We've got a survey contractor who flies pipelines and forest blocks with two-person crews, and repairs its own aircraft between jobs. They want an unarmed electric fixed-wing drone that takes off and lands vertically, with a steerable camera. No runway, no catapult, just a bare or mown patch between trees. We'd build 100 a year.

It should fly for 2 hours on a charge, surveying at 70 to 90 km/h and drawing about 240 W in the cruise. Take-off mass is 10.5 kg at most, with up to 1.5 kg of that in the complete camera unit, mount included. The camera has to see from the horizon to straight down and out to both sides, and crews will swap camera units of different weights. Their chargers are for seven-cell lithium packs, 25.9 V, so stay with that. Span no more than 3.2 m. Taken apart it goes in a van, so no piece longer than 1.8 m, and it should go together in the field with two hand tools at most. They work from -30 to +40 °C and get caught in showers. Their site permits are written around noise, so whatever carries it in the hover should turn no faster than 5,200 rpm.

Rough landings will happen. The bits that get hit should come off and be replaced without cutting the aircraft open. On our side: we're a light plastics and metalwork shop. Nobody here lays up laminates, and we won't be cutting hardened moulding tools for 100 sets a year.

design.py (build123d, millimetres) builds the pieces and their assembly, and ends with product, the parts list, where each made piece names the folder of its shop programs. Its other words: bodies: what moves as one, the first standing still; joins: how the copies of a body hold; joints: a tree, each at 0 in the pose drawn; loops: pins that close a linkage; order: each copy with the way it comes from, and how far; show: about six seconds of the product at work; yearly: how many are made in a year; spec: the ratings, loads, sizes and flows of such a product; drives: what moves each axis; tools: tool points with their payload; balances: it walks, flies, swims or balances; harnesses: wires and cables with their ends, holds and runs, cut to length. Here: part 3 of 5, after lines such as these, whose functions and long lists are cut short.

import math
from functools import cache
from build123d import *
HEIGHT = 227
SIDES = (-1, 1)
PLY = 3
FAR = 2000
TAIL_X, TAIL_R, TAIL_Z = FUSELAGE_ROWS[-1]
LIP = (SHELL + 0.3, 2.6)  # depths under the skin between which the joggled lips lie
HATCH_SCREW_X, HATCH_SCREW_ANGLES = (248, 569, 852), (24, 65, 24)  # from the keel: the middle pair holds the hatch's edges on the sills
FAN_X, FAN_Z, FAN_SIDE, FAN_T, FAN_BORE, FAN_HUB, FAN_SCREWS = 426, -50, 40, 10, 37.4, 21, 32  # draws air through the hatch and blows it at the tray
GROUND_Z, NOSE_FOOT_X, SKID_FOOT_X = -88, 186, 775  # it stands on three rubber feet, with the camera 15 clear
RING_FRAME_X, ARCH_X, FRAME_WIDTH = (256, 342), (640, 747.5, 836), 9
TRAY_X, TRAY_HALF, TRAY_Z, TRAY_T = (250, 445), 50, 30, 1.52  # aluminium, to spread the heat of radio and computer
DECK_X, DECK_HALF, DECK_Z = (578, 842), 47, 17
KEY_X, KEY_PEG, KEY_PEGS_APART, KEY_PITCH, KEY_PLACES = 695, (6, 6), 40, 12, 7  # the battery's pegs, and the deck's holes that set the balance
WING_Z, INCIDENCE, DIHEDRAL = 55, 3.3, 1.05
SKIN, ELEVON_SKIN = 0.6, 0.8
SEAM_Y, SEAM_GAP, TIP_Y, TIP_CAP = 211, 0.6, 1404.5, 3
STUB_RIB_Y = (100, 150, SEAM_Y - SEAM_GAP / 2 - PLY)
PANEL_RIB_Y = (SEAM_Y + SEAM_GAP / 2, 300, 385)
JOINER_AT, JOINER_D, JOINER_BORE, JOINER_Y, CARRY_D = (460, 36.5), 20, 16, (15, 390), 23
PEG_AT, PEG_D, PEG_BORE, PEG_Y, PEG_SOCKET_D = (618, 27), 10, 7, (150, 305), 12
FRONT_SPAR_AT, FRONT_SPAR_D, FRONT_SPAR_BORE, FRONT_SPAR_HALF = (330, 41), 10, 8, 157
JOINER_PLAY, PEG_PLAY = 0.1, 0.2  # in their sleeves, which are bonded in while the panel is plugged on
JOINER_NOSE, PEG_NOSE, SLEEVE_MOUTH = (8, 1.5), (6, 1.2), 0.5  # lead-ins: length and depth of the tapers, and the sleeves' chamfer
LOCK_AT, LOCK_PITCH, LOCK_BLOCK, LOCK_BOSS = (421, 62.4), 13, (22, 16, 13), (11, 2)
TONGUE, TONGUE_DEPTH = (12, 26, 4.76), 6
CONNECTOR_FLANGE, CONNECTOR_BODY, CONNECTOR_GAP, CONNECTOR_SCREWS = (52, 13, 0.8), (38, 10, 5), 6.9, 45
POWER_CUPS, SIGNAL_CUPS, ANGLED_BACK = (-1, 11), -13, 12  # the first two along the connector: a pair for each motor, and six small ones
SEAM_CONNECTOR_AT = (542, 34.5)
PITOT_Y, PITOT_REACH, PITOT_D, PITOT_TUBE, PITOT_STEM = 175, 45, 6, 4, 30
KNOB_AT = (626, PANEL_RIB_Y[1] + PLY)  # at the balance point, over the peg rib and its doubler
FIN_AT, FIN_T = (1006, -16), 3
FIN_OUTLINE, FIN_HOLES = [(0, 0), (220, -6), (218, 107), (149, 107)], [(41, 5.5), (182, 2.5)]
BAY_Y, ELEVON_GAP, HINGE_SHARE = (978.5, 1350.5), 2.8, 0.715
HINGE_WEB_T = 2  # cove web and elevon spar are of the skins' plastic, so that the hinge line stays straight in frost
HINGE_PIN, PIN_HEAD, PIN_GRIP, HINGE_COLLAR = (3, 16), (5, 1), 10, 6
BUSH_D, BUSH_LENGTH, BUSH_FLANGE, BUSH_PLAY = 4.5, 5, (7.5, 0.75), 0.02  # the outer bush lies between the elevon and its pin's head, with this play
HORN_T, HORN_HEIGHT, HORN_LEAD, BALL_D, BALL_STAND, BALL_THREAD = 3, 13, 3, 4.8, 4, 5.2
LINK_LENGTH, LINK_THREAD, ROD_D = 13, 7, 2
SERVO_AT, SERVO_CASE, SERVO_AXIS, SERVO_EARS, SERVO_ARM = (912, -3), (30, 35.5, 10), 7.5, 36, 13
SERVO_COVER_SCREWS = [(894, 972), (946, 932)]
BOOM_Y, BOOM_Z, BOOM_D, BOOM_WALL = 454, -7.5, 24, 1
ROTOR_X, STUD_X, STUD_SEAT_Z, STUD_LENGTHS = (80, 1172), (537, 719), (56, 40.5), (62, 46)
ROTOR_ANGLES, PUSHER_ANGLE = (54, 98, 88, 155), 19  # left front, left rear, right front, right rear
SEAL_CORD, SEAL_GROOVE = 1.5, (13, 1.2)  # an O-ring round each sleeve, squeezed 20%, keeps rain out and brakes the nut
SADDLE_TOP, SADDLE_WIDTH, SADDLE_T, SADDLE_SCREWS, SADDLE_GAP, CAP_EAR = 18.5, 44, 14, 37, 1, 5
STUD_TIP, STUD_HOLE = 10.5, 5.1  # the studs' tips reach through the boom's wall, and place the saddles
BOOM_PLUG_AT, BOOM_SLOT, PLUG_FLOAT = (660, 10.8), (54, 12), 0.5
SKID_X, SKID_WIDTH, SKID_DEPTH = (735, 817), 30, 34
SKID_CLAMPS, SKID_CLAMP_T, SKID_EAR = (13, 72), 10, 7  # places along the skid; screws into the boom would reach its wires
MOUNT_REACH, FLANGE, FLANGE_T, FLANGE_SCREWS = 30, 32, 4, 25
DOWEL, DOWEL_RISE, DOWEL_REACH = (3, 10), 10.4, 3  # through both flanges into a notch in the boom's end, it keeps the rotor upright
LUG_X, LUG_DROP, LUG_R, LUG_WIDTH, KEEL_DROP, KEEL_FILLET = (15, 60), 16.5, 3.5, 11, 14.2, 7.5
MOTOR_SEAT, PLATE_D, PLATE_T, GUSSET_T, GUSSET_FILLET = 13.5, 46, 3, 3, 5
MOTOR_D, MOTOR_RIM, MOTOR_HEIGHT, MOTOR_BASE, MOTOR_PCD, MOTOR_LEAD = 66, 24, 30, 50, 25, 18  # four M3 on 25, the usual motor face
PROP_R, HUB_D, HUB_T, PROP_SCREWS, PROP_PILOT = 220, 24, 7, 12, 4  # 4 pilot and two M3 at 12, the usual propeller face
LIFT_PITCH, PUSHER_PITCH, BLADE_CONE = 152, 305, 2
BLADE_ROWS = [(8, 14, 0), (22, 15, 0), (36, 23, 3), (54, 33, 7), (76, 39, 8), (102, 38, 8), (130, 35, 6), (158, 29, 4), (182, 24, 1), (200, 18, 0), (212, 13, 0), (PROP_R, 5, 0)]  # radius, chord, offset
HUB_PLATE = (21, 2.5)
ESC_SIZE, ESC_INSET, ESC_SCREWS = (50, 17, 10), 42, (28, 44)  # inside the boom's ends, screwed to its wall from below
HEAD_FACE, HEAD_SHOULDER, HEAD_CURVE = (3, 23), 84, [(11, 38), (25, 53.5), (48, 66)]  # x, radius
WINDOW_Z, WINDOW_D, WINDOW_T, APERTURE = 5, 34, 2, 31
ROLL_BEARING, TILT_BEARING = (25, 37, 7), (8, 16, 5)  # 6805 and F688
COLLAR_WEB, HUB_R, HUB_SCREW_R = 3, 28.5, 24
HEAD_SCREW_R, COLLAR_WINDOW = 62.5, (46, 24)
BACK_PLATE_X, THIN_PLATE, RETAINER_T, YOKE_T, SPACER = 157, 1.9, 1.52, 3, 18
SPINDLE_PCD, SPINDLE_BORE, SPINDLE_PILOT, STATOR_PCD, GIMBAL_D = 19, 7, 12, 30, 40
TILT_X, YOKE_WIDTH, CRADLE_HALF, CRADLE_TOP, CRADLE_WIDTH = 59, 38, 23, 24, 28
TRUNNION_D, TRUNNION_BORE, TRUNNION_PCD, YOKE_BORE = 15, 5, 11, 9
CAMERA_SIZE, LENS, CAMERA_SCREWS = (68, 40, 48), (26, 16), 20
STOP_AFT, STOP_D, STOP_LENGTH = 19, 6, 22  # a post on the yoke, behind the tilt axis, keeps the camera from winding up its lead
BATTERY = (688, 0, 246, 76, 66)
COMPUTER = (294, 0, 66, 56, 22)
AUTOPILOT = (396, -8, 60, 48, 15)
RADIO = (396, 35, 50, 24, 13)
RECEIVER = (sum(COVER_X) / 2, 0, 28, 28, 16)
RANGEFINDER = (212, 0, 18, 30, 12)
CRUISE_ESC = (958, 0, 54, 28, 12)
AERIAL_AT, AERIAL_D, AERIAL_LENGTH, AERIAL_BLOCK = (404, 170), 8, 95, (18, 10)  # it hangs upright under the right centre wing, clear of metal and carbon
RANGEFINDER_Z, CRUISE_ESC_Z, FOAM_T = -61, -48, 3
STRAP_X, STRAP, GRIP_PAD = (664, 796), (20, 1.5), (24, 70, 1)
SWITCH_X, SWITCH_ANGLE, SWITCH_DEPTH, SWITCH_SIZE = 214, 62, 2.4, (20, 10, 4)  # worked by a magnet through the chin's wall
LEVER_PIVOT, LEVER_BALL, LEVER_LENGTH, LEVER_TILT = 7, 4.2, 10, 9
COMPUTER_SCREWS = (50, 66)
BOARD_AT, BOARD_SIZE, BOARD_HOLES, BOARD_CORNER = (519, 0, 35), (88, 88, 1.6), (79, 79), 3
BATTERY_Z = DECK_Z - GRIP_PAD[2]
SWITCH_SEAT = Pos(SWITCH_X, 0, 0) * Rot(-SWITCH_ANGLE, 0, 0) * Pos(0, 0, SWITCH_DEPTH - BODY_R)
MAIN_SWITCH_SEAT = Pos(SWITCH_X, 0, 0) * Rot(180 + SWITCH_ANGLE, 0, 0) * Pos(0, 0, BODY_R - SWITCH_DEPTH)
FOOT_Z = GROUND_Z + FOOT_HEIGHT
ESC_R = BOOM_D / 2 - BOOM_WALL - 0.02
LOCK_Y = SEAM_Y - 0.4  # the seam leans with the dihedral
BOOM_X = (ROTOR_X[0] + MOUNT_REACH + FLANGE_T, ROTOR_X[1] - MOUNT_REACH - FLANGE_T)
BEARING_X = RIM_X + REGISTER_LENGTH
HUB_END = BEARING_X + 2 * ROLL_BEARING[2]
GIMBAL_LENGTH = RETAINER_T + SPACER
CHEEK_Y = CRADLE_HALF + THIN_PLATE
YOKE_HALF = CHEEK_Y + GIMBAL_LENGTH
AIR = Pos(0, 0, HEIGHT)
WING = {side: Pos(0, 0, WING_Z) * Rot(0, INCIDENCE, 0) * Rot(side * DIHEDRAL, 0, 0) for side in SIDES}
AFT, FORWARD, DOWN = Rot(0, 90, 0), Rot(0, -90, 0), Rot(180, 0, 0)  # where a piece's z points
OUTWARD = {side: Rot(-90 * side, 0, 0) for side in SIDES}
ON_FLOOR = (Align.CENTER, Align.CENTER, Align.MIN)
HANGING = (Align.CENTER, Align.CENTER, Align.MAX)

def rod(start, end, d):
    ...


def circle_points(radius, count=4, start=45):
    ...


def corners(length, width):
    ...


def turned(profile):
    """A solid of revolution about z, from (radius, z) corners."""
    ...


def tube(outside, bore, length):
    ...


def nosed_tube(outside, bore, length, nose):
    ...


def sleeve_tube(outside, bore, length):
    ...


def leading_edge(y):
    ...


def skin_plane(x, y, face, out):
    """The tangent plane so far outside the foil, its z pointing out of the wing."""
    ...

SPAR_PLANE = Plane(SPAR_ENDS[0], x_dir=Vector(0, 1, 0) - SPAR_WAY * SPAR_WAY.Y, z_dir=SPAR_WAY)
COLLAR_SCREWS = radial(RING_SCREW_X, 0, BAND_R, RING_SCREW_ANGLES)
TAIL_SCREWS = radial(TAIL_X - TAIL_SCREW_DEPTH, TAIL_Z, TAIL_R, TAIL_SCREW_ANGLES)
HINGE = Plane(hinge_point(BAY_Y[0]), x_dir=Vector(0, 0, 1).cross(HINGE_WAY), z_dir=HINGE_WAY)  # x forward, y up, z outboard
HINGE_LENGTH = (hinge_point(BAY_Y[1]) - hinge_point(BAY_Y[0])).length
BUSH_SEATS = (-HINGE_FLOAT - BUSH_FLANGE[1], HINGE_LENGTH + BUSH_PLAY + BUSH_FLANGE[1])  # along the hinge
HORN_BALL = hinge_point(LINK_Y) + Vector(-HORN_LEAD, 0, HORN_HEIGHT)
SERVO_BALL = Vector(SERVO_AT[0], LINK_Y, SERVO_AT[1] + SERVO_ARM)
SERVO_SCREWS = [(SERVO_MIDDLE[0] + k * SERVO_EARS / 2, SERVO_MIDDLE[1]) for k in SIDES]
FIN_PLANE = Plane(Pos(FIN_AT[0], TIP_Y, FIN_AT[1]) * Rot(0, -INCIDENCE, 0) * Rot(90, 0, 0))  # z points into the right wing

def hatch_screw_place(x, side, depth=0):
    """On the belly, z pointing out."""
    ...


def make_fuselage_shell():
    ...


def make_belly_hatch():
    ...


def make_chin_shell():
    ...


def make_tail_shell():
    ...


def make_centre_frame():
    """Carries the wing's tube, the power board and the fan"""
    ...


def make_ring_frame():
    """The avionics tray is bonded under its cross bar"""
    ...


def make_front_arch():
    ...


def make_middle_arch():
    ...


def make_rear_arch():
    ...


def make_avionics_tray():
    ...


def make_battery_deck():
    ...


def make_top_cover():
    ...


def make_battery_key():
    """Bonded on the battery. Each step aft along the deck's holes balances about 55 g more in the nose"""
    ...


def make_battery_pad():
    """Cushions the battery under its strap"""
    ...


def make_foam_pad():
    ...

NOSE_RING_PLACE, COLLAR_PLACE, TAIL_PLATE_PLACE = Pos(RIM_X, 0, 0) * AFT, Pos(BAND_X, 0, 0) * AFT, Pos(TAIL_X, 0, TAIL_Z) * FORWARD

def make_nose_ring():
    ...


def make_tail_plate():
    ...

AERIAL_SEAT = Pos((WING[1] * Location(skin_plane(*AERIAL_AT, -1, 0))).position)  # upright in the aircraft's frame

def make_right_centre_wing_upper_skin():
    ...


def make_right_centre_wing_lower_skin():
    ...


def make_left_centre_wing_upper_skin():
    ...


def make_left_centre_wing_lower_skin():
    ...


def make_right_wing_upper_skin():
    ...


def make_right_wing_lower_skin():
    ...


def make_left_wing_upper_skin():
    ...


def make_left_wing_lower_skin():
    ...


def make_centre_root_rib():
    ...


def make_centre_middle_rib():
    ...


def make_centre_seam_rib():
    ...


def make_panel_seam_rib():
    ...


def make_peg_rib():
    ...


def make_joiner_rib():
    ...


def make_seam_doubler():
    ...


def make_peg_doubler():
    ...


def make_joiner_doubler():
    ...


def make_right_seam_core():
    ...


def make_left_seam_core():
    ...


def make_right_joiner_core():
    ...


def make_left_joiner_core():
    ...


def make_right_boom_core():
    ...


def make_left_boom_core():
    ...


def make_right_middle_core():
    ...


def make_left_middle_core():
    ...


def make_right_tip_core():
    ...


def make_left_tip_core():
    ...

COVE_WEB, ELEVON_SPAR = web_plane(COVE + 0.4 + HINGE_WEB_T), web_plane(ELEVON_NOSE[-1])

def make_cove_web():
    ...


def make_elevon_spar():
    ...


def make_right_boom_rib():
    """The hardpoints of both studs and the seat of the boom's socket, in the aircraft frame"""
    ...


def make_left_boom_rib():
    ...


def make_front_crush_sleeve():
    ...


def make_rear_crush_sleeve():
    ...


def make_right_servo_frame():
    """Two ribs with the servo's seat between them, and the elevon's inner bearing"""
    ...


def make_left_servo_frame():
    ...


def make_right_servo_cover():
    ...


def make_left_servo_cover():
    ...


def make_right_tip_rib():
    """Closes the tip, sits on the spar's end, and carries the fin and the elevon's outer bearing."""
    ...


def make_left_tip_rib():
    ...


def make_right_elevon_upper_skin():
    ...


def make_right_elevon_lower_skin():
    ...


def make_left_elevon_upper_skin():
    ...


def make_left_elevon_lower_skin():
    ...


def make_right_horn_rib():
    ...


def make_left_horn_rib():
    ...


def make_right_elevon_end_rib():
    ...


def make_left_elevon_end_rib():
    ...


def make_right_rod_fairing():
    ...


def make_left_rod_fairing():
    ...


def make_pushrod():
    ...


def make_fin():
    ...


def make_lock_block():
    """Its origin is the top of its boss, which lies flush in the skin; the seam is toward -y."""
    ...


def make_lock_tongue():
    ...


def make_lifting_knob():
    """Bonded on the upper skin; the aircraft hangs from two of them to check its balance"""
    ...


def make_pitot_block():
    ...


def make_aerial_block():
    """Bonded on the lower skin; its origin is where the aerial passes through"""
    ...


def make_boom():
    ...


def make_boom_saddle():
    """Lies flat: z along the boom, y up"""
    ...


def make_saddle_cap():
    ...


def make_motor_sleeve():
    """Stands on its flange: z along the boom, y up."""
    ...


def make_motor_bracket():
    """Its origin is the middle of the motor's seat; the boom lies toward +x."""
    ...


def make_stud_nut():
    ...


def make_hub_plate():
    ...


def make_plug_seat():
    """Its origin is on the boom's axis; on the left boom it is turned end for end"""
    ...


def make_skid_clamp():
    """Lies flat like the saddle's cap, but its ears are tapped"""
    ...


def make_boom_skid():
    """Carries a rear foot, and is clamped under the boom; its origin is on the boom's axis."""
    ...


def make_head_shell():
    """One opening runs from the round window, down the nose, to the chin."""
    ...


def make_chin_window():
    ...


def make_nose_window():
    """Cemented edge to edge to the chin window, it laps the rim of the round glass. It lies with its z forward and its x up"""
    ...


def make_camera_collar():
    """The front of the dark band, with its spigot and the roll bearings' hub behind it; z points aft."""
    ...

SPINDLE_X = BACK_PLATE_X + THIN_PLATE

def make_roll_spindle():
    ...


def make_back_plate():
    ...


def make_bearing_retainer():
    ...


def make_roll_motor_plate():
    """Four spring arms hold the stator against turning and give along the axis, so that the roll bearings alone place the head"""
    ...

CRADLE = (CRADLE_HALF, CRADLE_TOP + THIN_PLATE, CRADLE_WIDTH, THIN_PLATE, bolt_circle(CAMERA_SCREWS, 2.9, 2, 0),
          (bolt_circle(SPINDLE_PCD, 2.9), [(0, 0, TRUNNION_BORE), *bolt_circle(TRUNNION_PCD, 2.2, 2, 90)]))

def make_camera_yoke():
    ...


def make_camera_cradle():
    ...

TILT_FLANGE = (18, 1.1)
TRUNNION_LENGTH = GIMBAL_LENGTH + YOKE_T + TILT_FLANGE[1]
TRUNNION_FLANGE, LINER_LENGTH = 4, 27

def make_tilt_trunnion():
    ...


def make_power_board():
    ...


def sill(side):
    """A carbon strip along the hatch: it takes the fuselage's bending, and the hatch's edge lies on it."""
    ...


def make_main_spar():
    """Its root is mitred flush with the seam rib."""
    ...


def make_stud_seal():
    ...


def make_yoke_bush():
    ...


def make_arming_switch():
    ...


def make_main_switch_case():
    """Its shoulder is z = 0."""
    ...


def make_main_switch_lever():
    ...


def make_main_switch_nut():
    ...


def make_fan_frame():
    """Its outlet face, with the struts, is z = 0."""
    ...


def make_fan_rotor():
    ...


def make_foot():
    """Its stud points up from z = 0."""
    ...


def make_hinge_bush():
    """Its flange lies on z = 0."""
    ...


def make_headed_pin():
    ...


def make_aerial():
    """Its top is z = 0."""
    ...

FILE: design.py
def make_motor_base():
    with BuildPart() as part:
        with BuildSketch():
            Circle(MOTOR_BASE / 2)
            with PolarLocations(MOTOR_LEAD, 3, 90, 270):
                Circle(5, mode=Mode.SUBTRACT)
            with PolarLocations(MOTOR_PCD / 2, 4, 45):
                Circle(1.5, mode=Mode.SUBTRACT)
        extrude(amount=6)
        Cylinder(9, MOTOR_RIM - 1, align=ON_FLOOR)  # bearing tube
        Hole(4.05)
    return part.part


def make_motor_windings():
    with BuildPart() as part:
        with BuildSketch(Plane.XY.offset(7)):
            Circle(MOTOR_D / 2 - 3)
            Circle(9, mode=Mode.SUBTRACT)
            with PolarLocations(MOTOR_D / 2 - 7, 24):
                Rectangle(14, 1.4, mode=Mode.SUBTRACT)
        extrude(amount=MOTOR_RIM - 10)
    return part.part


def make_motor_bell():
    return turned([(MOTOR_D / 2 - 2.6, 3.5), (MOTOR_D / 2 - 0.5, 3.5), (MOTOR_D / 2, 4), (MOTOR_D / 2, MOTOR_RIM - 3), (MOTOR_D / 2 - 2.6, MOTOR_RIM - 3)])


def make_motor_hub():
    rim, top = MOTOR_D / 2, MOTOR_HEIGHT
    with BuildPart() as part:
        add(turned([(0, 1), (4, 1), (4, MOTOR_RIM - 0.9), (10, MOTOR_RIM - 0.9), (12, top - 4), (rim - 2.6, MOTOR_RIM - 2), (rim - 2.6, MOTOR_RIM - 3), (rim, MOTOR_RIM - 3), (rim, MOTOR_RIM - 1),
                    (rim - 1, MOTOR_RIM), (11, top - 1), (11, top), (PROP_PILOT / 2, top), (PROP_PILOT / 2, top + HUB_T + 2), (0, top + HUB_T + 2)]))
        with BuildSketch(Plane.XY.offset(MOTOR_RIM - 3)) as windows:  # between six spokes
            Circle(rim - 3.5)
            Circle(13.5, mode=Mode.SUBTRACT)
            with PolarLocations(rim / 2, 6):
                Rectangle(rim, 7, mode=Mode.SUBTRACT)
            fillet(windows.vertices(), 1.5)
        extrude(amount=12, mode=Mode.SUBTRACT)
        with Locations((0, 0, top)), GridLocations(0, PROP_SCREWS, 1, 2):
            Hole(1.5, 6)
    return part.part


def propeller(pitch):
    """Two blades along x; with a positive pitch it pulls toward +z when it turns right-handed about z."""
    def section(radius, width, offset):
        out, half = radius - BLADE_ROWS[0][0], 0.5 + 2.7 * (1 - radius / PROP_R) ** 2
        twist = math.degrees(math.atan(pitch / (2 * math.pi * math.hypot(radius, 45)))) * math.tanh((out / 24) ** 2)
        sides = [Edge.make_bezier((0, -width / 2, 0), (0, -0.45 * width, 1.33 * k * half), (0, 0.45 * width, 1.33 * k * half), (0, width / 2, 0)) for k in SIDES]
        return Pos(radius, offset, HUB_T / 2 + BLADE_CONE * out / PROP_R) * Rot(twist, 0, 0) * Wire(sides)

    blade = Solid.make_loft([section(*row) for row in BLADE_ROWS])
    with BuildPart() as part:
        Cylinder(HUB_D / 2, HUB_T, align=ON_FLOOR)
        with PolarLocations(0, 2):
            add(blade)
        Hole(PROP_PILOT / 2 + 0.02)
        with GridLocations(0, PROP_SCREWS, 1, 2):
            Hole(1.6)
    return part.part


def make_lift_controller():
    """Its heat spreader is curved to the boom's bore; its origin is on the boom's axis."""
    bore = ESC_R
    with BuildPart() as part:
        with BuildSketch(Plane.YZ):
            Circle(bore)
            with Locations((0, -bore)):
                Rectangle(ESC_SIZE[1], 2 * ESC_SIZE[2], mode=Mode.INTERSECT)
        extrude(amount=ESC_SIZE[0])
        with Locations(*[(x, 0, -bore) for x in ESC_SCREWS]):
            Hole(1.25, 5)
    return part.part


def connector(shrouded, back=CONNECTOR_BODY[2]):
    """The face of its flange is z = 0, and it mates toward +z."""
    length, width, _ = CONNECTOR_BODY
    with BuildPart() as part:
        Box(*CONNECTOR_FLANGE, align=HANGING)
        with GridLocations(CONNECTOR_SCREWS, 0, 2, 1):
            Hole(1.2)
        Box(length, width, back + CONNECTOR_FLANGE[2], align=HANGING)
        with BuildSketch():
            RectangleRounded(*((length, width, 3) if shrouded else (length - 2, width - 2, 2)))
            if shrouded:
                RectangleRounded(length - 1.6, width - 1.6, 2.2, mode=Mode.SUBTRACT)
        extrude(amount=CONNECTOR_GAP - 0.7)
        if not shrouded:
            chamfer(part.edges().group_by(Axis.Z)[-1], 1)
        with BuildSketch():  # contacts
            with Locations(*[(x, 0) for x in POWER_CUPS]), GridLocations(6, 0, 2, 1):
                Circle(1.8 if shrouded else 1.9)
            with Locations((SIGNAL_CUPS, 0)), GridLocations(2.5, 2.5, 3, 2):
                Circle(0.5 if shrouded else 0.6)
        extrude(amount=CONNECTOR_GAP - (1.5 if shrouded else 0), mode=Mode.ADD if shrouded else Mode.SUBTRACT)
    return part.part


def make_servo_case():
    """Its origin is where the output leaves the case, along z."""
    length, height, thickness = SERVO_CASE
    with BuildPart() as part:
        with Locations((length / 2 - SERVO_AXIS, 0, -height / 2)):
            Box(length, thickness, height)
            Box(SERVO_EARS + 6, 2, 8)
            with GridLocations(SERVO_EARS, 0, 2, 1):
                Cylinder(1.2, 4, rotation=(90, 0, 0), mode=Mode.SUBTRACT)
        Hole(2.55, 6)
        with Locations((0, 0, -height)):  # socket for a JST XA 3
            Box(10.1, 6.7, 10.4, mode=Mode.SUBTRACT)
    return part.part


def make_servo_arm():
    with BuildPart() as part:
        with Locations((0, 0, -5.9)):
            Cylinder(2.5, 5.9 + ELEVON_GAP, align=ON_FLOOR)
        with BuildSketch(Plane.XY.offset(ELEVON_GAP)):
            Circle(4)
            with Locations((SERVO_ARM / 2, 0)):
                SlotCenterToCenter(SERVO_ARM, 5.5)
            with Locations((SERVO_ARM, 0)):
                Circle(1, mode=Mode.SUBTRACT)
        extrude(amount=HORN_T)
    return part.part


def make_ball_stud():
    with BuildPart() as part:
        Sphere(BALL_D / 2)
        add(turned([(0, 0), (0, -BALL_STAND - BALL_THREAD), (1, -BALL_STAND - BALL_THREAD), (1, -BALL_STAND), (2, -BALL_STAND), (2, 0.8 - BALL_STAND), (1.1, 1 - BALL_STAND), (1.1, 0)]))
    return part.part


def make_ball_link():
    """Its eye lies about z, its shank along x."""
    with BuildPart() as part:
        Cylinder(3.5, 2.6)
        add(rod((2.8, 0, 0), (LINK_LENGTH, 0, 0), 4))
        Sphere(BALL_D / 2 + 0.01, mode=Mode.SUBTRACT)
        add(rod((LINK_LENGTH - LINK_THREAD, 0, 0), (LINK_LENGTH, 0, 0), ROD_D), mode=Mode.SUBTRACT)
    return part.part


def make_pitot():
    """It points along z from the leading edge; the sensor is in its stem."""
    tip, stem = PITOT_TUBE / 2, PITOT_D / 2
    return turned([(0, -PITOT_STEM), (stem, -PITOT_STEM), (stem, 14), (tip, 22), (tip, PITOT_REACH - 1.5), (0.8, PITOT_REACH), (0.6, PITOT_REACH), (0.6, 25), (0, 25)])


def make_gimbal_stator():
    """The rotor's face is z = 0, the stator's the far end."""
    with BuildPart() as part:
        add(turned([(6.5, 5.6), (16.9, 5.6), (16.9, 14), (GIMBAL_D / 2, 14), (GIMBAL_D / 2, GIMBAL_LENGTH), (6.5, GIMBAL_LENGTH)]))
        with Locations((0, 0, GIMBAL_LENGTH)), PolarLocations(STATOR_PCD / 2, 4):
            Hole(1.25, 6)
    return part.part


def make_gimbal_rotor():
    with BuildPart() as part:
        add(turned([(6.5, 0), (14, 0), (14, 2.5), (GIMBAL_D / 2, 2.5), (GIMBAL_D / 2, 13.5), (17, 13.5), (17, 5.5), (6.5, 5.5)]))
        with PolarLocations(SPINDLE_PCD / 2, 4, 45):
            Hole(1.25, 5)
    return part.part


SLIP_RING = (12.4, 20, 20, 1.5, 9)  # capsule's diameter and length, flange's diameter and thickness, rotor's reach


def make_slip_ring_case():
    d, length, flange, thickness, _ = SLIP_RING
    return turned([(0, -thickness), (flange / 2, -thickness), (flange / 2, 0), (d / 2, 0), (d / 2, length), (SPINDLE_BORE / 2, length), (SPINDLE_BORE / 2, 5), (0, 5)])


def make_slip_ring_rotor():
    with BuildPart() as part:
        add(rod((0, 0, 5.1), (0, 0, SLIP_RING[1] + SLIP_RING[4]), SPINDLE_BORE - 0.1))
    return part.part


def bearing_ring(size, outer, flange=None):
    bore, outside, width = size
    middle = bore / 2 + (outside - bore) / 6
    near, far = (middle + 0.05, outside / 2) if outer else (bore / 2, middle)
    with BuildPart() as part:
        add(tube(2 * far, 2 * near, width))
        chamfer([e for e in part.edges().filter_by(GeomType.CIRCLE) if abs(e.radius - (far if outer else near)) < 0.01], 0.3)
        if flange:
            add(tube(flange[0], 2 * near, flange[1]))
    return part.part


def make_camera():
    """Its origin is on the tilt axis."""
    length, _, height = CAMERA_SIZE
    with BuildPart() as part:
        Box(*CAMERA_SIZE)
        fillet(part.edges().filter_by(Axis.X), 3)
        add(rod((0, 0, 0), (-length / 2 - LENS[1], 0, 0), LENS[0]))
        add(rod((2 - length / 2 - LENS[1], 0, 0), (-length, 0, 0), LENS[0] - 4), mode=Mode.SUBTRACT)
        with Locations((0, 0, height / 2)), GridLocations(0, CAMERA_SCREWS, 1, 2):
            Hole(1.25, 6)
    return part.part


def make_front_window():
    with BuildPart() as part:
        Cylinder(WINDOW_D / 2, WINDOW_T, align=ON_FLOOR)
    return part.part


# Sockets in the units' free faces: x and y from the unit's middle, plug; their rows run along y
AUTOPILOT_SOCKETS = {"left": (23, -16, "JST GH 4"), "power": (23, 0, "JST GH 6"), "right": (23, 16, "JST GH 4"), "pusher": (8, 8, "JST GH 2"),
                     "radio": (-6, 16, "JST GH 4"), "receiver": (-23, -16, "JST GH 6"), "range": (-9, -6, "JST GH 4"), "computer": (-23, 2, "JST GH 3"), "air": (-23, 16, "JST GH 4"),
                     "arming": (-9, -17, "JST GH 3")}
COMPUTER_SOCKETS = {"supply": (25, -19, "JST PH 4"), "autopilot": (25, -4, "JST GH 3"), "radio": (25, 20, "JST GH 5"), "head": (-25, 2, "JST GH 8"), "roll": (-25, 19, "JST GH 4")}
RADIO_SOCKETS = {"supply": (18, 0, "JST PH 2"), "autopilot": (4, 0, "JST GH 4"), "computer": (-14, 0, "JST GH 5")}
CRUISE_SOCKETS = {"index": (-10, 0, "JST GH 3")}


def case(unit, sockets=None, radius=3):
    """A unit that hangs under z = 0."""
    _, _, length, width, height = unit
    with BuildPart() as part:
        with BuildSketch():
            RectangleRounded(length, width, radius)
        extrude(amount=-height)
        for x, y, plug in (sockets or {}).values():
            _, series, pins = plug.split()
            pitch, across, depth = {"GH": (1.25, 4.4, 3.2), "PH": (2, 4.7, 4.7)}[series]
            with Locations((x, y, -height)):
                Box(across, pitch * (int(pins) + 1) + 0.3, 2 * depth, mode=Mode.SUBTRACT)
    return part.part


def make_computer():
    with BuildPart() as part:
        add(case(COMPUTER, COMPUTER_SOCKETS))
        with BuildSketch():
            with GridLocations(COMPUTER_SCREWS[0], 0, 2, 1):
                SlotCenterToCenter(COMPUTER_SCREWS[1], 9, rotation=90)
            with GridLocations(*COMPUTER_SCREWS, 2, 2):
                Circle(1.7, mode=Mode.SUBTRACT)
        extrude(amount=-2)
        with Locations((0, 0, -COMPUTER[4])), GridLocations(5, 0, 7, 1):  # cooling fins
            Box(2.5, FAR, 10, mode=Mode.SUBTRACT)
    return part.part


BATTERY_SOCKETS, SWITCH_SOCKET_Z = (15, -46), -26  # in its front face: y each way and z of the two XT90, and z of the main switch's JST GH 2


def make_battery():
    _, _, length, width, height = BATTERY
    with BuildPart() as part:
        Box(length, width, height, align=HANGING)
        fillet(part.edges().filter_by(Axis.X).group_by(Axis.Z)[0], 8)
        with Locations(*[(-length / 2, side * BATTERY_SOCKETS[0], BATTERY_SOCKETS[1]) for side in SIDES]):
            Box(20.4, 21.4, 10.4, mode=Mode.SUBTRACT)
            with GridLocations(0, 11, 1, 2):  # the pins of an XT90
                Cylinder(2.25, 11, rotation=(0, 90, 0), align=ON_FLOOR)
        with Locations((-length / 2, 0, SWITCH_SOCKET_Z)):
            Box(6.4, 4.1, 4.4, mode=Mode.SUBTRACT)
    return part.part


def make_battery_strap():
    width, height = BATTERY[3], BATTERY[4] + GRIP_PAD[2] + PLY
    with BuildPart() as part:
        for grown, mode in ((STRAP[1], Mode.ADD), (0, Mode.SUBTRACT)):
            with BuildSketch(Plane.YZ) as loop:
                with Locations((0, PLY - height / 2)):
                    Rectangle(width + 2 * grown, height + 2 * grown)
                fillet(loop.vertices().group_by(Axis.Y)[0], 8 + grown)
            extrude(amount=STRAP[0] / 2, both=True, mode=mode)
    return part.part


@cache
def screw(standard, d, length):
    """The origin is the middle of the face that bears on the work (of the top, if countersunk); the shank points to -z."""
    shank = [(0, -length), (0.38 * d, -length), (d / 2, 0.12 * d - length)]
    if standard == "ISO4762":
        head, key = {2: (3.8, 1.5), 2.5: (4.5, 2), 3: (5.5, 2.5)}[d]
        top, profile = d, [(d / 2, 0), (head / 2, 0), (head / 2, 0.9 * d), (head / 2 - 0.1 * d, d)]
    elif standard == "ISO7380":
        top, key, profile = 0.55 * d, 2, [(d / 2, 0), (0.95 * d, 0), (0.95 * d, 0.1 * d), (0.75 * d, 0.35 * d), (0.42 * d, 0.55 * d)]
    elif standard == "ISO10642":
        top, key, profile = 0, d / 2 + 0.5, [(d / 2, -0.62 * d), (1.12 * d, 0)]
    else:
        shank = [(0, -length), (0.1 * d, -length), (d / 2, 0.8 * d - length)]
        top, key, profile = 0.83 * d, 1.5, [(d / 2, 0), (0.95 * d, 0), (0.95 * d, 0.48 * d), (0.63 * d, 0.83 * d)]
    with BuildPart() as part:
        add(turned([*shank, *profile, (0, top)]))
        with BuildSketch(Plane.XY.offset(top)):
            RegularPolygon(key / 2, 6, major_radius=False)
        extrude(amount=-0.4 * d, mode=Mode.SUBTRACT)
    return part.part


def nut(d, flats, height):
    with BuildPart() as part:
        with BuildSketch():
            RegularPolygon(flats / 2, 6, major_radius=False)
        extrude(amount=0.8 * d)
        Cylinder(0.47 * flats, height, align=ON_FLOOR)
        Hole(d / 2)
    return part.part


def pin(d, length, align=ON_FLOOR):
    with BuildPart() as part:
        Cylinder(d / 2, length, align=align)
        chamfer(part.edges().filter_by(GeomType.CIRCLE), 0.1 * d)
    return part.part


def make_insert(d=3, length=4):
    return turned([(d / 2, -length), (d / 2 + 0.5, -length), (d / 2 + 0.5, 0), (d / 2, 0)])


# ---------------------------------------------------------------- places, in the aircraft frame

HERE = Location()
ACROSS = Location(Plane.YZ)  # a flat piece that stands across the fuselage: its y up, its z aft
UPRIGHT = Rot(90, 0, 0)  # a flat piece that stands along the fuselage: its y up, its z to the left
PITCHED = Rot(0, INCIDENCE, 0)


def on_side(side, point):
    return Vector(point.X, side * point.Y, point.Z)


def on_wings(*planes):
    """Places of pieces that are symmetric about their own x-z plane: on the left wing, then on the right."""
    return [WING[side] * Location(Plane(on_side(side, p.origin), on_side(side, p.x_dir), on_side(side, p.z_dir))) for side in SIDES for p in planes]


def rib_places(y):
    return [WING[side] * Pos(0, y + PLY if side > 0 else -y, 0) * UPRIGHT for side in SIDES]


def web_places(plane):
    return [on_wings(Plane(plane.offset(HINGE_WEB_T).origin, plane.x_dir, -plane.z_dir))[0], WING[1] * Location(plane)]


def spanwise(at, y):
    return [Pos(at[0], side * y, at[1]) * OUTWARD[side] for side in SIDES]


def around(places, points, z=0, turn=HERE):
    return [place * Pos(x, y, z) * turn for place in places for x, y in points]


def lifted(places, z, turn=HERE):
    return around(places, [(0, 0)], z, turn)


def hung(unit, z):
    return Pos(unit[0], unit[1], z)


def seam_connector(side, way):
    """The half in the centre wing (way -1) or in the panel (1)."""
    return Pos(SEAM_CONNECTOR_AT[0], side * (SEAM_Y + way * CONNECTOR_GAP / 2 - 0.13), SEAM_CONNECTOR_AT[1]) * PITCHED * OUTWARD[-side * way]


def copies(piece, places):
    return [AIR * place * piece for place in places]


LOCKS = [Pos(LOCK_AT[0], side * LOCK_Y, LOCK_AT[1]) * PITCHED * Rot(0, 0, 90 - 90 * side * way) * Pos(0, LOCK_PITCH / 2, 0) for side in SIDES for way in SIDES]
HATCH_SCREWS = [hatch_screw_place(x, side) for x in HATCH_SCREW_X for side in SIDES]
FINS = [WING[side] * Pos(0, FIN_T if side > 0 else -2 * TIP_Y, 0) * Location(FIN_PLANE) for side in SIDES]
FIN_SEATS = on_wings(*[Plane(FIN_PLANE.from_local_coords(hole), z_dir=(0, 1, 0)) for hole in FIN_HOLES])
ROD_WAY = (HORN_BALL - SERVO_BALL).normalized()
STUDS = [(x, side * BOOM_Y) for side in SIDES for x in STUD_X]
SADDLES = [Pos(x - SADDLE_T / 2, y, BOOM_Z) * ACROSS for x, y in STUDS]
BOOM_PLUGS = [Pos(BOOM_PLUG_AT[0], side * BOOM_Y, BOOM_PLUG_AT[1]) for side in SIDES]

BRACKETS = [Pos(x, side * BOOM_Y, BOOM_Z + MOTOR_SEAT) * Rot(0, 0, turn) for side in SIDES for x, turn in zip(ROTOR_X, (0, 180))]
SLEEVES = [place * Pos(MOUNT_REACH, 0, -MOTOR_SEAT) * ACROSS for place in BRACKETS]
CONTROLLERS = [place * Pos(MOUNT_REACH + FLANGE_T + ESC_INSET, 0, -MOTOR_SEAT) for place in BRACKETS]
MOTORS = [*BRACKETS, Pos(TAIL_X, 0, TAIL_Z) * AFT]
ROTORS = [*(Pos(place.position) * Rot(0, 0, angle) for place, angle in zip(BRACKETS, ROTOR_ANGLES)), MOTORS[4] * Rot(0, 0, PUSHER_ANGLE)]
PROPELLERS = lifted(ROTORS, MOTOR_HEIGHT)
HANDS = (-1, 1, 1, -1, 1)  # the way each rotor turns about its own z
BOARD = Pos(BOARD_AT) * DOWN
COMPUTER_EARS = around([hung(COMPUTER, TRAY_Z)], corners(*COMPUTER_SCREWS))
CRUISE_SEAT = hung(CRUISE_ESC, CRUISE_ESC_Z) * DOWN
TILT = Pos(TILT_X, 0, 0)
GIMBAL_MOTORS = [Pos(HUB_END, 0, 0) * AFT, TILT * Pos(0, -CHEEK_Y, 0) * OUTWARD[-1]]
GIMBAL_STATORS = [GIMBAL_MOTORS[0], GIMBAL_MOTORS[1] * Rot(0, 0, 45)]
TRUNNION_PLACE = TILT * Pos(0, CHEEK_Y, 0) * OUTWARD[1]
STOP_PLACE = TILT * Pos(STOP_AFT, YOKE_HALF, 0) * OUTWARD[-1]
FEET = [Pos(NOSE_FOOT_X, 0, FOOT_Z), *(Pos(SKID_FOOT_X, side * BOOM_Y, FOOT_Z) for side in SIDES)]
FAN = Pos(FAN_X, 0, FAN_Z) * DOWN
CONNECTOR_EARS = [(side * CONNECTOR_SCREWS / 2, 0) for side in SIDES]
ROLL_BEARINGS = [Pos(BEARING_X + k * ROLL_BEARING[2], 0, 0) * AFT for k in range(2)]
SLIP_RING_PLACE = GIMBAL_MOTORS[0] * Pos(0, 0, GIMBAL_LENGTH + THIN_PLATE) * DOWN

if __name__ == "__main__":
    assembly = Compound(children=[
        AIR * make_fuselage_shell(),  # Fuselage shell-1
        AIR * make_belly_hatch(),  # Belly hatch-1
        AIR * sill(-1),  # Left sill-1
        AIR * sill(1),  # Right sill-1
        AIR * make_chin_shell(),  # Chin shell-1
        AIR * make_tail_shell(),  # Tail shell-1
        AIR * make_centre_frame(),  # Centre frame-1
        AIR * make_top_cover(),  # Top cover-1
        *copies(make_ring_frame(), [Pos(x, 0, 0) * ACROSS for x in RING_FRAME_X]),  # Ring frame
        AIR * Pos(ARCH_X[0], 0, 0) * ACROSS * make_front_arch(),  # Front arch-1
        AIR * Pos(ARCH_X[1], 0, 0) * ACROSS * make_middle_arch(),  # Middle arch-1
        AIR * Pos(ARCH_X[2], 0, 0) * ACROSS * make_rear_arch(),  # Rear arch-1
        AIR * Pos(0, 0, TRAY_Z) * make_avionics_tray(),  # Avionics tray-1
        AIR * Pos(0, 0, DECK_Z) * make_battery_deck(),  # Battery deck-1
        AIR * NOSE_RING_PLACE * make_nose_ring(),  # Nose ring-1
        AIR * TAIL_PLATE_PLACE * make_tail_plate(),  # Tail plate-1
        *copies(screw("ISO10642", 3, 8), TAIL_SCREWS),  # Tail screw
        *copies(make_foot(), FEET),  # Foot
        *copies(make_insert(4, 6), lifted(FEET, 0, DOWN)),  # Foot insert
        *copies(screw("ISO7380", 3, 6), lifted(HATCH_SCREWS, 0.02)),  # Hatch screw
        *copies(make_insert(), [*lifted(HATCH_SCREWS, -LIP[0] - 0.3), *around([BOARD], corners(*BOARD_HOLES)), *FIN_SEATS]),  # Insert

        AIR * WING[-1] * make_left_centre_wing_upper_skin(),  # Left centre wing upper skin-1
        AIR * WING[-1] * make_left_centre_wing_lower_skin(),  # Left centre wing lower skin-1
        AIR * WING[1] * make_right_centre_wing_upper_skin(),  # Right centre wing upper skin-1
        AIR * WING[1] * make_right_centre_wing_lower_skin(),  # Right centre wing lower skin-1
        *copies(make_centre_root_rib(), rib_places(STUB_RIB_Y[0])),  # Centre root rib
        *copies(make_centre_middle_rib(), rib_places(STUB_RIB_Y[1])),  # Centre middle rib
        *copies(make_centre_seam_rib(), rib_places(STUB_RIB_Y[2])),  # Centre seam rib
        AIR * spanwise(JOINER_AT, 1 - SEAM_Y)[1] * sleeve_tube(CARRY_D, JOINER_D + JOINER_PLAY, 2 * SEAM_Y - 2),  # Carry-through tube-1
        AIR * spanwise(FRONT_SPAR_AT, -FRONT_SPAR_HALF)[1] * tube(FRONT_SPAR_D, FRONT_SPAR_BORE, 2 * FRONT_SPAR_HALF),  # Front spar-1
        *copies(sleeve_tube(PEG_SOCKET_D, PEG_D + PEG_PLAY, SEAM_Y - PEG_Y[0] + 3), spanwise(PEG_AT, PEG_Y[0] - 4)),  # Peg socket
        *copies(make_lock_block(), LOCKS),  # Lock block
        *copies(make_lock_tongue(), around(LOCKS[::2], [(0, -LOCK_PITCH / 2)], -TONGUE_DEPTH - TONGUE[2])),  # Lock tongue
        *copies(screw("ISO10642", 4, 12), LOCKS),  # Lock screw
        *copies(connector(False), [seam_connector(side, -1) for side in SIDES]),  # Wing socket
        *copies(connector(True), [seam_connector(side, 1) for side in SIDES]),  # Wing plug
        AIR * WING[1] * make_pitot_block(),  # Pitot block-1
        AIR * WING[1] * Pos(leading_edge(PITOT_Y), PITOT_Y, 0) * FORWARD * make_pitot(),  # Pitot-1
        AIR * AERIAL_SEAT * make_aerial_block(),  # Aerial block-1
        AIR * AERIAL_SEAT * Pos(0, 0, AERIAL_BLOCK[1]) * make_aerial(),  # Aerial-1

        AIR * WING[-1] * make_left_wing_upper_skin(),  # Left wing upper skin-1
        AIR * WING[-1] * make_left_wing_lower_skin(),  # Left wing lower skin-1
        AIR * WING[1] * make_right_wing_upper_skin(),  # Right wing upper skin-1
        AIR * WING[1] * make_right_wing_lower_skin(),  # Right wing lower skin-1
        *copies(make_panel_seam_rib(), rib_places(PANEL_RIB_Y[0])),  # Panel seam rib
        *copies(make_peg_rib(), rib_places(PANEL_RIB_Y[1])),  # Peg rib
        *copies(make_joiner_rib(), rib_places(PANEL_RIB_Y[2])),  # Joiner rib
        *copies(make_seam_doubler(), rib_places(PANEL_RIB_Y[0] + PLY)),  # Seam doubler
        *copies(make_peg_doubler(), rib_places(PANEL_RIB_Y[1] + PLY)),  # Peg doubler
        *copies(make_joiner_doubler(), rib_places(PANEL_RIB_Y[2] + PLY)),  # Joiner doubler
        AIR * WING[-1] * make_left_seam_core(),  # Left seam core-1
        AIR * WING[1] * make_right_seam_core(),  # Right seam core-1
        AIR * WING[-1] * make_left_joiner_core(),  # Left joiner core-1
        AIR * WING[1] * make_right_joiner_core(),  # Right joiner core-1
        AIR * WING[-1] * make_left_boom_core(),  # Left boom core-1
        AIR * WING[1] * make_right_boom_core(),  # Right boom core-1
        AIR * WING[-1] * make_left_middle_core(),  # Left middle core-1
        AIR * WING[1] * make_right_middle_core(),  # Right middle core-1
        AIR * WING[-1] * make_left_tip_core(),  # Left tip core-1
        AIR * WING[1] * make_right_tip_core(),  # Right tip core-1
        *copies(make_cove_web(), web_places(COVE_WEB)),  # Cove web
        *copies(make_main_spar(), on_wings(SPAR_PLANE)),  # Main spar
        *copies(nosed_tube(JOINER_D, JOINER_BORE, JOINER_Y[1] - JOINER_Y[0], JOINER_NOSE), spanwise(JOINER_AT, JOINER_Y[0])),  # Joiner
        *copies(nosed_tube(PEG_D, PEG_BORE, PEG_Y[1] - PEG_Y[0], PEG_NOSE), spanwise(PEG_AT, PEG_Y[0])),  # Peg
        AIR * make_left_boom_rib(),  # Left boom rib-1
        AIR * make_right_boom_rib(),  # Right boom rib-1
        *copies(make_front_crush_sleeve(), [Pos(*at, BOOM_Z + SADDLE_TOP) for at in STUDS[::2]]),  # Front crush sleeve
        *copies(make_rear_crush_sleeve(), [Pos(*at, BOOM_Z + SADDLE_TOP) for at in STUDS[1::2]]),  # Rear crush sleeve
        *copies(connector(False, ANGLED_BACK), lifted(BOOM_PLUGS, CONNECTOR_GAP, DOWN)),  # Boom socket
        *copies(screw("TAPPING", 2.2, 6.5), around(BOOM_PLUGS, CONNECTOR_EARS, CONNECTOR_GAP, DOWN)),  # Socket screw
        AIR * WING[-1] * make_left_tip_rib(),  # Left tip rib-1
        AIR * WING[1] * make_right_tip_rib(),  # Right tip rib-1
        *copies(make_fin(), FINS),  # Fin
        *copies(screw("ISO7380", 3, 8), lifted(FIN_SEATS, FIN_T)),  # Fin screw
        *copies(make_lifting_knob(), on_wings(skin_plane(*KNOB_AT, 1, SKIN + 0.1))),  # Lifting knob

        AIR * WING[-1] * make_left_elevon_upper_skin(),  # Left elevon upper skin-1
        AIR * WING[1] * make_right_elevon_upper_skin(),  # Right elevon upper skin-1
        AIR * WING[-1] * make_left_elevon_lower_skin(),  # Left elevon lower skin-1
        AIR * WING[1] * make_right_elevon_lower_skin(),  # Right elevon lower skin-1
        AIR * WING[-1] * make_left_horn_rib(),  # Left horn rib-1
        AIR * WING[1] * make_right_horn_rib(),  # Right horn rib-1
        AIR * WING[-1] * make_left_elevon_end_rib(),  # Left elevon end rib-1
        AIR * WING[1] * make_right_elevon_end_rib(),  # Right elevon end rib-1
        *copies(make_elevon_spar(), web_places(ELEVON_SPAR)),  # Elevon spar
        *copies(pin(*HINGE_PIN), on_wings(HINGE.offset(PIN_GRIP - HINGE_PIN[1]))),  # Hinge pin
        *copies(make_headed_pin(), on_wings(HINGE.offset(HINGE_LENGTH + BUSH_LENGTH + 2 * BUSH_PLAY))),  # Headed hinge pin
        *copies(make_hinge_bush(), on_wings(HINGE.offset(BUSH_SEATS[0]), -HINGE.offset(BUSH_SEATS[1]))),  # Hinge bush
        AIR * WING[-1] * make_left_servo_frame(),  # Left servo frame-1
        AIR * WING[1] * make_right_servo_frame(),  # Right servo frame-1
        AIR * WING[-1] * make_left_servo_cover(),  # Left servo cover-1
        AIR * WING[1] * make_right_servo_cover(),  # Right servo cover-1
        AIR * WING[-1] * make_left_rod_fairing(),  # Left rod fairing-1
        AIR * WING[1] * make_right_rod_fairing(),  # Right rod fairing-1
        *copies(make_servo_case(), on_wings(Plane((SERVO_AT[0], BAY_Y[0], SERVO_AT[1]), (1, 0, 0), (0, 1, 0)))),  # Servo case
        *copies(make_servo_arm(), on_wings(Plane((SERVO_AT[0], BAY_Y[0], SERVO_AT[1]), (0, 0, 1), (0, 1, 0)))),  # Servo arm
        *copies(screw("TAPPING", 2.2, 6.5), on_wings(*[Plane((*at, SERVO_AT[1] - 1), z_dir=(0, 0, -1)) for at in SERVO_SCREWS])),  # Servo screw
        *copies(screw("TAPPING", 2.2, 6.5), on_wings(*[skin_plane(*at, -1, SKIN + 0.32) for at in SERVO_COVER_SCREWS])),  # Servo cover screw
        *copies(make_ball_stud(), on_wings(*[Plane(ball, z_dir=(0, 1, 0)) for ball in (SERVO_BALL, HORN_BALL)])),  # Ball stud
        *copies(nut(2, 4, 1.6), on_wings(Plane(HORN_BALL, z_dir=(0, -1, 0)).offset(BALL_STAND + HORN_T))),  # Horn nut
        *copies(make_ball_link(), on_wings(Plane(SERVO_BALL, ROD_WAY, (0, 1, 0)), Plane(HORN_BALL, -ROD_WAY, (0, 1, 0)))),  # Ball link
        *copies(make_pushrod(), on_wings(Plane((SERVO_BALL + HORN_BALL) / 2, z_dir=ROD_WAY))),  # Pushrod

        *copies(make_boom(), [Pos(BOOM_X[0], side * BOOM_Y, BOOM_Z) for side in SIDES]),  # Boom
        *copies(make_boom_saddle(), SADDLES),  # Boom saddle
        *copies(make_saddle_cap(), SADDLES),  # Saddle cap
        *copies(screw("ISO4762", 3, 12), [Pos(x, y + k * SADDLE_SCREWS / 2, BOOM_Z - SADDLE_GAP / 2 - CAP_EAR) * DOWN for x, y in STUDS for k in SIDES]),  # Saddle screw
        *copies(pin(5, STUD_LENGTHS[0], HANGING), [Pos(*at, BOOM_Z + STUD_TIP) * DOWN for at in STUDS[::2]]),  # Front stud
        *copies(pin(5, STUD_LENGTHS[1], HANGING), [Pos(*at, BOOM_Z + STUD_TIP) * DOWN for at in STUDS[1::2]]),  # Rear stud
        *copies(make_stud_seal(), [Pos(*at, z - SEAL_GROOVE[1] / 2) for at, z in zip(STUDS, 2 * STUD_SEAT_Z)]),  # Stud seal
        *copies(make_stud_nut(), [Pos(*at, z) for at, z in zip(STUDS, 2 * STUD_SEAT_Z)]),  # Stud nut
        *copies(make_plug_seat(), [Pos(BOOM_PLUG_AT[0], side * BOOM_Y, BOOM_Z) * Rot(0, 0, 90 - 90 * side) for side in SIDES]),  # Plug seat
        *copies(connector(True), BOOM_PLUGS),  # Boom plug
        *copies(screw("TAPPING", 2.2, 6.5), around(BOOM_PLUGS, CONNECTOR_EARS)),  # Plug screw
        *copies(make_boom_skid(), [Pos(SKID_X[0], side * BOOM_Y, BOOM_Z) for side in SIDES]),  # Boom skid
        *copies(make_skid_clamp(), [Pos(SKID_X[0] + x, side * BOOM_Y, BOOM_Z) * ACROSS * Rot(0, 0, 180) for side in SIDES for x in SKID_CLAMPS]),  # Skid clamp
        *copies(screw("ISO4762", 3, 12), [Pos(SKID_X[0] + x + SKID_CLAMP_T / 2, side * BOOM_Y + k * SADDLE_SCREWS / 2, BOOM_Z - SADDLE_GAP / 2 - SKID_EAR) * DOWN
                                          for side in SIDES for x in SKID_CLAMPS for k in SIDES]),  # Skid screw
        *copies(make_lift_controller(), CONTROLLERS),  # Lift controller
        *copies(screw("ISO4762", 2.5, 5), around(CONTROLLERS, [(x, 0) for x in ESC_SCREWS], -BOOM_D / 2, DOWN)),  # Controller screw
        *copies(make_motor_sleeve(), SLEEVES),  # Motor sleeve
        *copies(screw("ISO4762", 3, 10), [place * Pos(-LUG_WIDTH / 2, -LUG_DROP, along) * FORWARD for place in SLEEVES for along in LUG_X]),  # Sleeve screw
        *copies(make_motor_bracket(), BRACKETS),  # Motor bracket
        *copies(pin(*DOWEL), around(SLEEVES, [(0, DOWEL_RISE)], FLANGE_T + DOWEL_REACH - DOWEL[1])),  # Mount dowel
        *copies(screw("ISO4762", 2.5, 8), around(SLEEVES, corners(FLANGE_SCREWS, FLANGE_SCREWS), FLANGE_T)),  # Flange screw

        *copies(make_motor_base(), MOTORS[:4]),  # Lift motor base
        *copies(make_motor_windings(), MOTORS[:4]),  # Lift motor windings
        *copies(make_motor_bell(), ROTORS[:4]),  # Lift motor bell
        *copies(make_motor_hub(), ROTORS[:4]),  # Lift motor hub
        AIR * MOTORS[4] * make_motor_base(),  # Pusher motor base-1
        AIR * MOTORS[4] * make_motor_windings(),  # Pusher motor windings-1
        AIR * ROTORS[4] * make_motor_bell(),  # Pusher motor bell-1
        AIR * ROTORS[4] * make_motor_hub(),  # Pusher motor hub-1
        *copies(screw("ISO4762", 3, 8), around(MOTORS, circle_points(MOTOR_PCD / 2), -PLATE_T, DOWN)),  # Motor screw
        *copies(propeller(LIFT_PITCH), PROPELLERS[1:3]),  # Lift propeller CCW
        *copies(propeller(-LIFT_PITCH), [PROPELLERS[0], PROPELLERS[3]]),  # Lift propeller CW
        AIR * PROPELLERS[4] * propeller(-PUSHER_PITCH),  # Pusher propeller-1
        *copies(make_hub_plate(), lifted(PROPELLERS, HUB_T)),  # Hub plate
        *copies(screw("ISO10642", 3, 14), around(PROPELLERS, circle_points(PROP_SCREWS / 2, 2, 90), HUB_T + HUB_PLATE[1])),  # Hub screw

        AIR * make_head_shell(),  # Head shell-1
        AIR * make_chin_window(),  # Chin window-1
        AIR * FORWARD * make_nose_window(),  # Nose window-1
        AIR * Pos(HEAD_FACE[0], 0, WINDOW_Z) * AFT * make_front_window(),  # Front window-1
        AIR * COLLAR_PLACE * make_camera_collar(),  # Camera collar-1
        *copies(screw("ISO10642", 3, 8), COLLAR_SCREWS),  # Collar screw
        *copies(bearing_ring(ROLL_BEARING, True), ROLL_BEARINGS),  # Roll bearing outer ring
        *copies(bearing_ring(ROLL_BEARING, False), ROLL_BEARINGS),  # Roll bearing inner ring
        AIR * GIMBAL_MOTORS[0] * make_bearing_retainer(),  # Bearing retainer-1
        *copies(tube(6, 3.2, SPACER), around(GIMBAL_MOTORS[:1], circle_points(HUB_SCREW_R), RETAINER_T)),  # Spacer
        AIR * GIMBAL_MOTORS[0] * Pos(0, 0, GIMBAL_LENGTH) * make_roll_motor_plate(),  # Roll motor plate-1
        *copies(screw("ISO4762", 3, 30), around(GIMBAL_MOTORS[:1], circle_points(HUB_SCREW_R), GIMBAL_LENGTH + THIN_PLATE)),  # Spacer screw
        *copies(make_gimbal_stator(), GIMBAL_STATORS),  # Gimbal motor stator
        *copies(make_gimbal_rotor(), GIMBAL_MOTORS),  # Gimbal motor rotor
        AIR * SLIP_RING_PLACE * make_slip_ring_case(),  # Slip ring case-1
        AIR * SLIP_RING_PLACE * make_slip_ring_rotor(),  # Slip ring rotor-1
        AIR * Pos(SPINDLE_X, 0, 0) * AFT * make_roll_spindle(),  # Roll spindle-1
        AIR * Pos(BACK_PLATE_X, 0, 0) * AFT * make_back_plate(),  # Back plate-1
        AIR * Location(Plane((BACK_PLATE_X, 0, 0), (0, 1, 0), (-1, 0, 0))) * make_camera_yoke(),  # Camera yoke-1
        AIR * Pos(BACK_PLATE_X - YOKE_T, 0, 0) * FORWARD * make_yoke_bush(),  # Yoke bush-1
        AIR * STOP_PLACE * tube(STOP_D, 3, STOP_LENGTH),  # Tilt stop-1
        AIR * STOP_PLACE * Pos(0, 0, -YOKE_T) * DOWN * screw("ISO4762", 3, 8),  # Tilt stop screw-1
        *copies(screw("ISO4762", 2.5, 40), around([Pos(BACK_PLATE_X - YOKE_T, 0, 0) * FORWARD], circle_points(SPINDLE_PCD / 2))),  # Spindle screw
        *copies(make_insert(), around([Pos(BACK_PLATE_X, 0, 0) * AFT], circle_points(HEAD_SCREW_R))),  # Head insert
        *copies(screw("ISO7380", 3, 6), around([Pos(SPINDLE_X, 0, 0) * AFT], circle_points(HEAD_SCREW_R))),  # Head screw
        AIR * TILT * Location(Plane((0, 0, CRADLE[1]), (0, 1, 0), (0, 0, -1))) * make_camera_cradle(),  # Camera cradle-1
        AIR * TRUNNION_PLACE * make_tilt_trunnion(),  # Tilt trunnion-1
        AIR * TRUNNION_PLACE * Pos(0, 0, -THIN_PLATE - 0.5) * tube(TRUNNION_BORE - 0.1, TRUNNION_BORE - 0.7, LINER_LENGTH),  # Trunnion bush-1
        AIR * TRUNNION_PLACE * Pos(0, 0, TRUNNION_LENGTH) * DOWN * bearing_ring(TILT_BEARING, True, TILT_FLANGE),  # Tilt bearing outer ring-1
        AIR * TRUNNION_PLACE * Pos(0, 0, TRUNNION_LENGTH) * DOWN * bearing_ring(TILT_BEARING, False),  # Tilt bearing inner ring-1
        *copies(screw("ISO4762", 2, 5), around([TRUNNION_PLACE], circle_points(TRUNNION_PCD / 2, 2, 0), -THIN_PLATE, DOWN)),  # Trunnion screw
        *copies(screw("ISO4762", 2.5, 6), around(GIMBAL_STATORS[:1], circle_points(STATOR_PCD / 2, 4, 0), GIMBAL_LENGTH + THIN_PLATE)),  # Roll stator screw
        *copies(screw("ISO4762", 2.5, 8), around(GIMBAL_STATORS[1:], circle_points(STATOR_PCD / 2, 4, 0), GIMBAL_LENGTH + YOKE_T)),  # Tilt stator screw
        *copies(screw("ISO4762", 2.5, 6), around(GIMBAL_MOTORS[1:], circle_points(SPINDLE_PCD / 2), -THIN_PLATE, DOWN)),  # Cradle screw
        AIR * TILT * make_camera(),  # Camera-1
        *copies(screw("ISO4762", 2.5, 6), around([TILT], circle_points(CAMERA_SCREWS / 2, 2, 90), CRADLE[1])),  # Camera screw

        AIR * BOARD * make_power_board(),  # Power board-1
        *copies(screw("ISO7380", 3, 6), around([BOARD], corners(*BOARD_HOLES), BOARD_SIZE[2])),  # Board screw
        AIR * hung(BATTERY, BATTERY_Z) * make_battery(),  # Battery-1
        AIR * Pos(KEY_X, 0, BATTERY_Z) * make_battery_key(),  # Battery key-1
        *copies(make_battery_pad(), [Pos(x, 0, BATTERY_Z) for x in STRAP_X]),  # Battery pad
        *copies(make_battery_strap(), [Pos(x, 0, DECK_Z) for x in STRAP_X]),  # Battery strap
        AIR * hung(COMPUTER, TRAY_Z) * make_computer(),  # Image computer-1
        *copies(screw("ISO4762", 3, 10), lifted(COMPUTER_EARS, -2, DOWN)),  # Computer screw
        *copies(nut(3, 5.5, 4), lifted(COMPUTER_EARS, TRAY_T)),  # Computer nut
        AIR * hung(AUTOPILOT, TRAY_Z - FOAM_T) * make_foam_pad(),  # Foam pad-1
        AIR * hung(AUTOPILOT, TRAY_Z - FOAM_T) * case(AUTOPILOT, AUTOPILOT_SOCKETS),  # Autopilot-1
        AIR * hung(RADIO, TRAY_Z) * case(RADIO, RADIO_SOCKETS),  # Radio-1
        AIR * FAN * make_fan_frame(),  # Fan frame-1
        AIR * FAN * make_fan_rotor(),  # Fan rotor-1
        *copies(screw("TAPPING", 2.9, 16), around([FAN], corners(FAN_SCREWS, FAN_SCREWS), FAN_T)),  # Fan screw
        AIR * hung(RECEIVER, TRAY_Z + TRAY_T + RECEIVER[4]) * case(RECEIVER),  # Satellite receiver-1
        AIR * hung(RANGEFINDER, RANGEFINDER_Z + RANGEFINDER[4]) * case(RANGEFINDER),  # Rangefinder-1
        AIR * SWITCH_SEAT * make_arming_switch(),  # Arming switch-1
        AIR * MAIN_SWITCH_SEAT * make_main_switch_case(),  # Main switch case-1
        AIR * MAIN_SWITCH_SEAT * Pos(0, 0, LEVER_PIVOT) * Rot(0, LEVER_TILT, 0) * make_main_switch_lever(),  # Main switch lever-1
        AIR * MAIN_SWITCH_SEAT * Pos(0, 0, SWITCH_DEPTH) * make_main_switch_nut(),  # Main switch nut-1
        AIR * CRUISE_SEAT * case(CRUISE_ESC, CRUISE_SOCKETS),  # Cruise controller-1
    ])


# ---------------------------------------------------------------- what the pieces are

def at(x, y, z):
    return [x, y, z + HEIGHT]


def spot(place, *point):
    return [round(v, 3) for v in (AIR * place * Pos(*point or (0, 0, 0))).position]


def way(place, *direction):
    return [round(v, 6) for v in (place * Pos(*direction or (0, 0, 1))).position - place.position]


def numbered(name, *numbers):
    return [f"{name}-{n}" for n in numbers]


def batch(name, index, count):
    """The copies of the index-th set of so many, counted from 0."""
    return numbered(name, *range(index * count + 1, (index + 1) * count + 1))


def made(material, finish, *names):
    return {name: {"folder": name.lower().replace(" ", "_"), "material": material, "finish": finish} for name in names}


def standard(size, *names):
    return {name: {"bought": size, "finish": "stainless steel"} for name in names}


def unit(name, material, finish, grams, **more):
    return {"bought": name, "material": material, "finish": finish, "grams": grams, **more}


def carbon(outside, bore, length, ends=""):
    return unit(f"carbon fibre tube {outside} x {bore:g}, {length} long{ends}", "carbon fibre", "black plastic", round(math.pi / 4 * (outside ** 2 - bore ** 2) * length * 0.00155))


def tapped(d, points, start, end):
    return [{"male": False, "d": d, "pitch": {2: 0.4, 2.5: 0.45, 3: 0.5}[d], "from": [x, y, start], "to": [x, y, end]} for x, y in points]


def motor(name, sold_as):
    return {f"{name} base": unit(sold_as, "aluminium 7075", "black anodised", 38, threads=tapped(3, circle_points(MOTOR_PCD / 2), 0, 6)),
            f"{name} windings": unit(sold_as, "copper on silicon steel", "#3a2a20 paint", 105),
            f"{name} bell": unit(sold_as, "steel", "black paint", 52),
            f"{name} hub": unit(sold_as, "aluminium 7075", "aluminium", 25, threads=tapped(3, circle_points(PROP_SCREWS / 2, 2, 90), MOTOR_HEIGHT, MOTOR_HEIGHT - 6))}


GREY, BLACK, ALUMINIUM, SHEET_ALUMINIUM = "#d4d4d4 paint", "black anodised", "aluminium 6061-T6", "aluminium 5052-H32"
WING_NAMES = ("Left", "Right")
both = lambda *names: [f"{wing} {name}" for name in names for wing in WING_NAMES]
STUB_RIBS = ("Centre root rib", "Centre middle rib", "Centre seam rib")
PANEL_RIBS = ("Panel seam rib", "Peg rib", "Joiner rib")
CORES = ("seam core", "joiner core", "boom core", "middle core", "tip core")
DOUBLERS = ("Seam doubler", "Peg doubler", "Joiner doubler")
ELEVON_PARTS = ("elevon upper skin", "elevon lower skin", "horn rib", "elevon end rib")
SERVO = "thin wing servo 30 x 10, digital, metal gears, potentiometer, 0.9 N m, 6.5 V, 1.8 A stalled"
GIMBAL_MOTOR = "hollow-shaft brushless gimbal motor 40 x 20 with magnetic encoder and CAN driver, 12 V, 0.15 N m"
WING_CONNECTOR = "blind-mate connector, 4 x 45 A and 6 x 3 A"
COOLING_FAN, TOGGLE = f"axial fan {FAN_SIDE} x {FAN_SIDE} x {FAN_T}, 12 V, 11 m3/h", "sealed locking toggle switch M6, on-off, SPST, 3 A"

BALL_LINK, CAPSULE = "ball link M2 with ball stud 4.8", "capsule slip ring 12.4, 6 ways of 2 A and a screened pair for USB 2.0"

PIECES = {
    **made("ASA", GREY, "Fuselage shell", "Belly hatch", "Fin", *both("centre wing upper skin", "centre wing lower skin", "wing upper skin", "wing lower skin", "elevon upper skin", "elevon lower skin")),
    **made("ASA", "light grey plastic", "Cove web", "Elevon spar"),
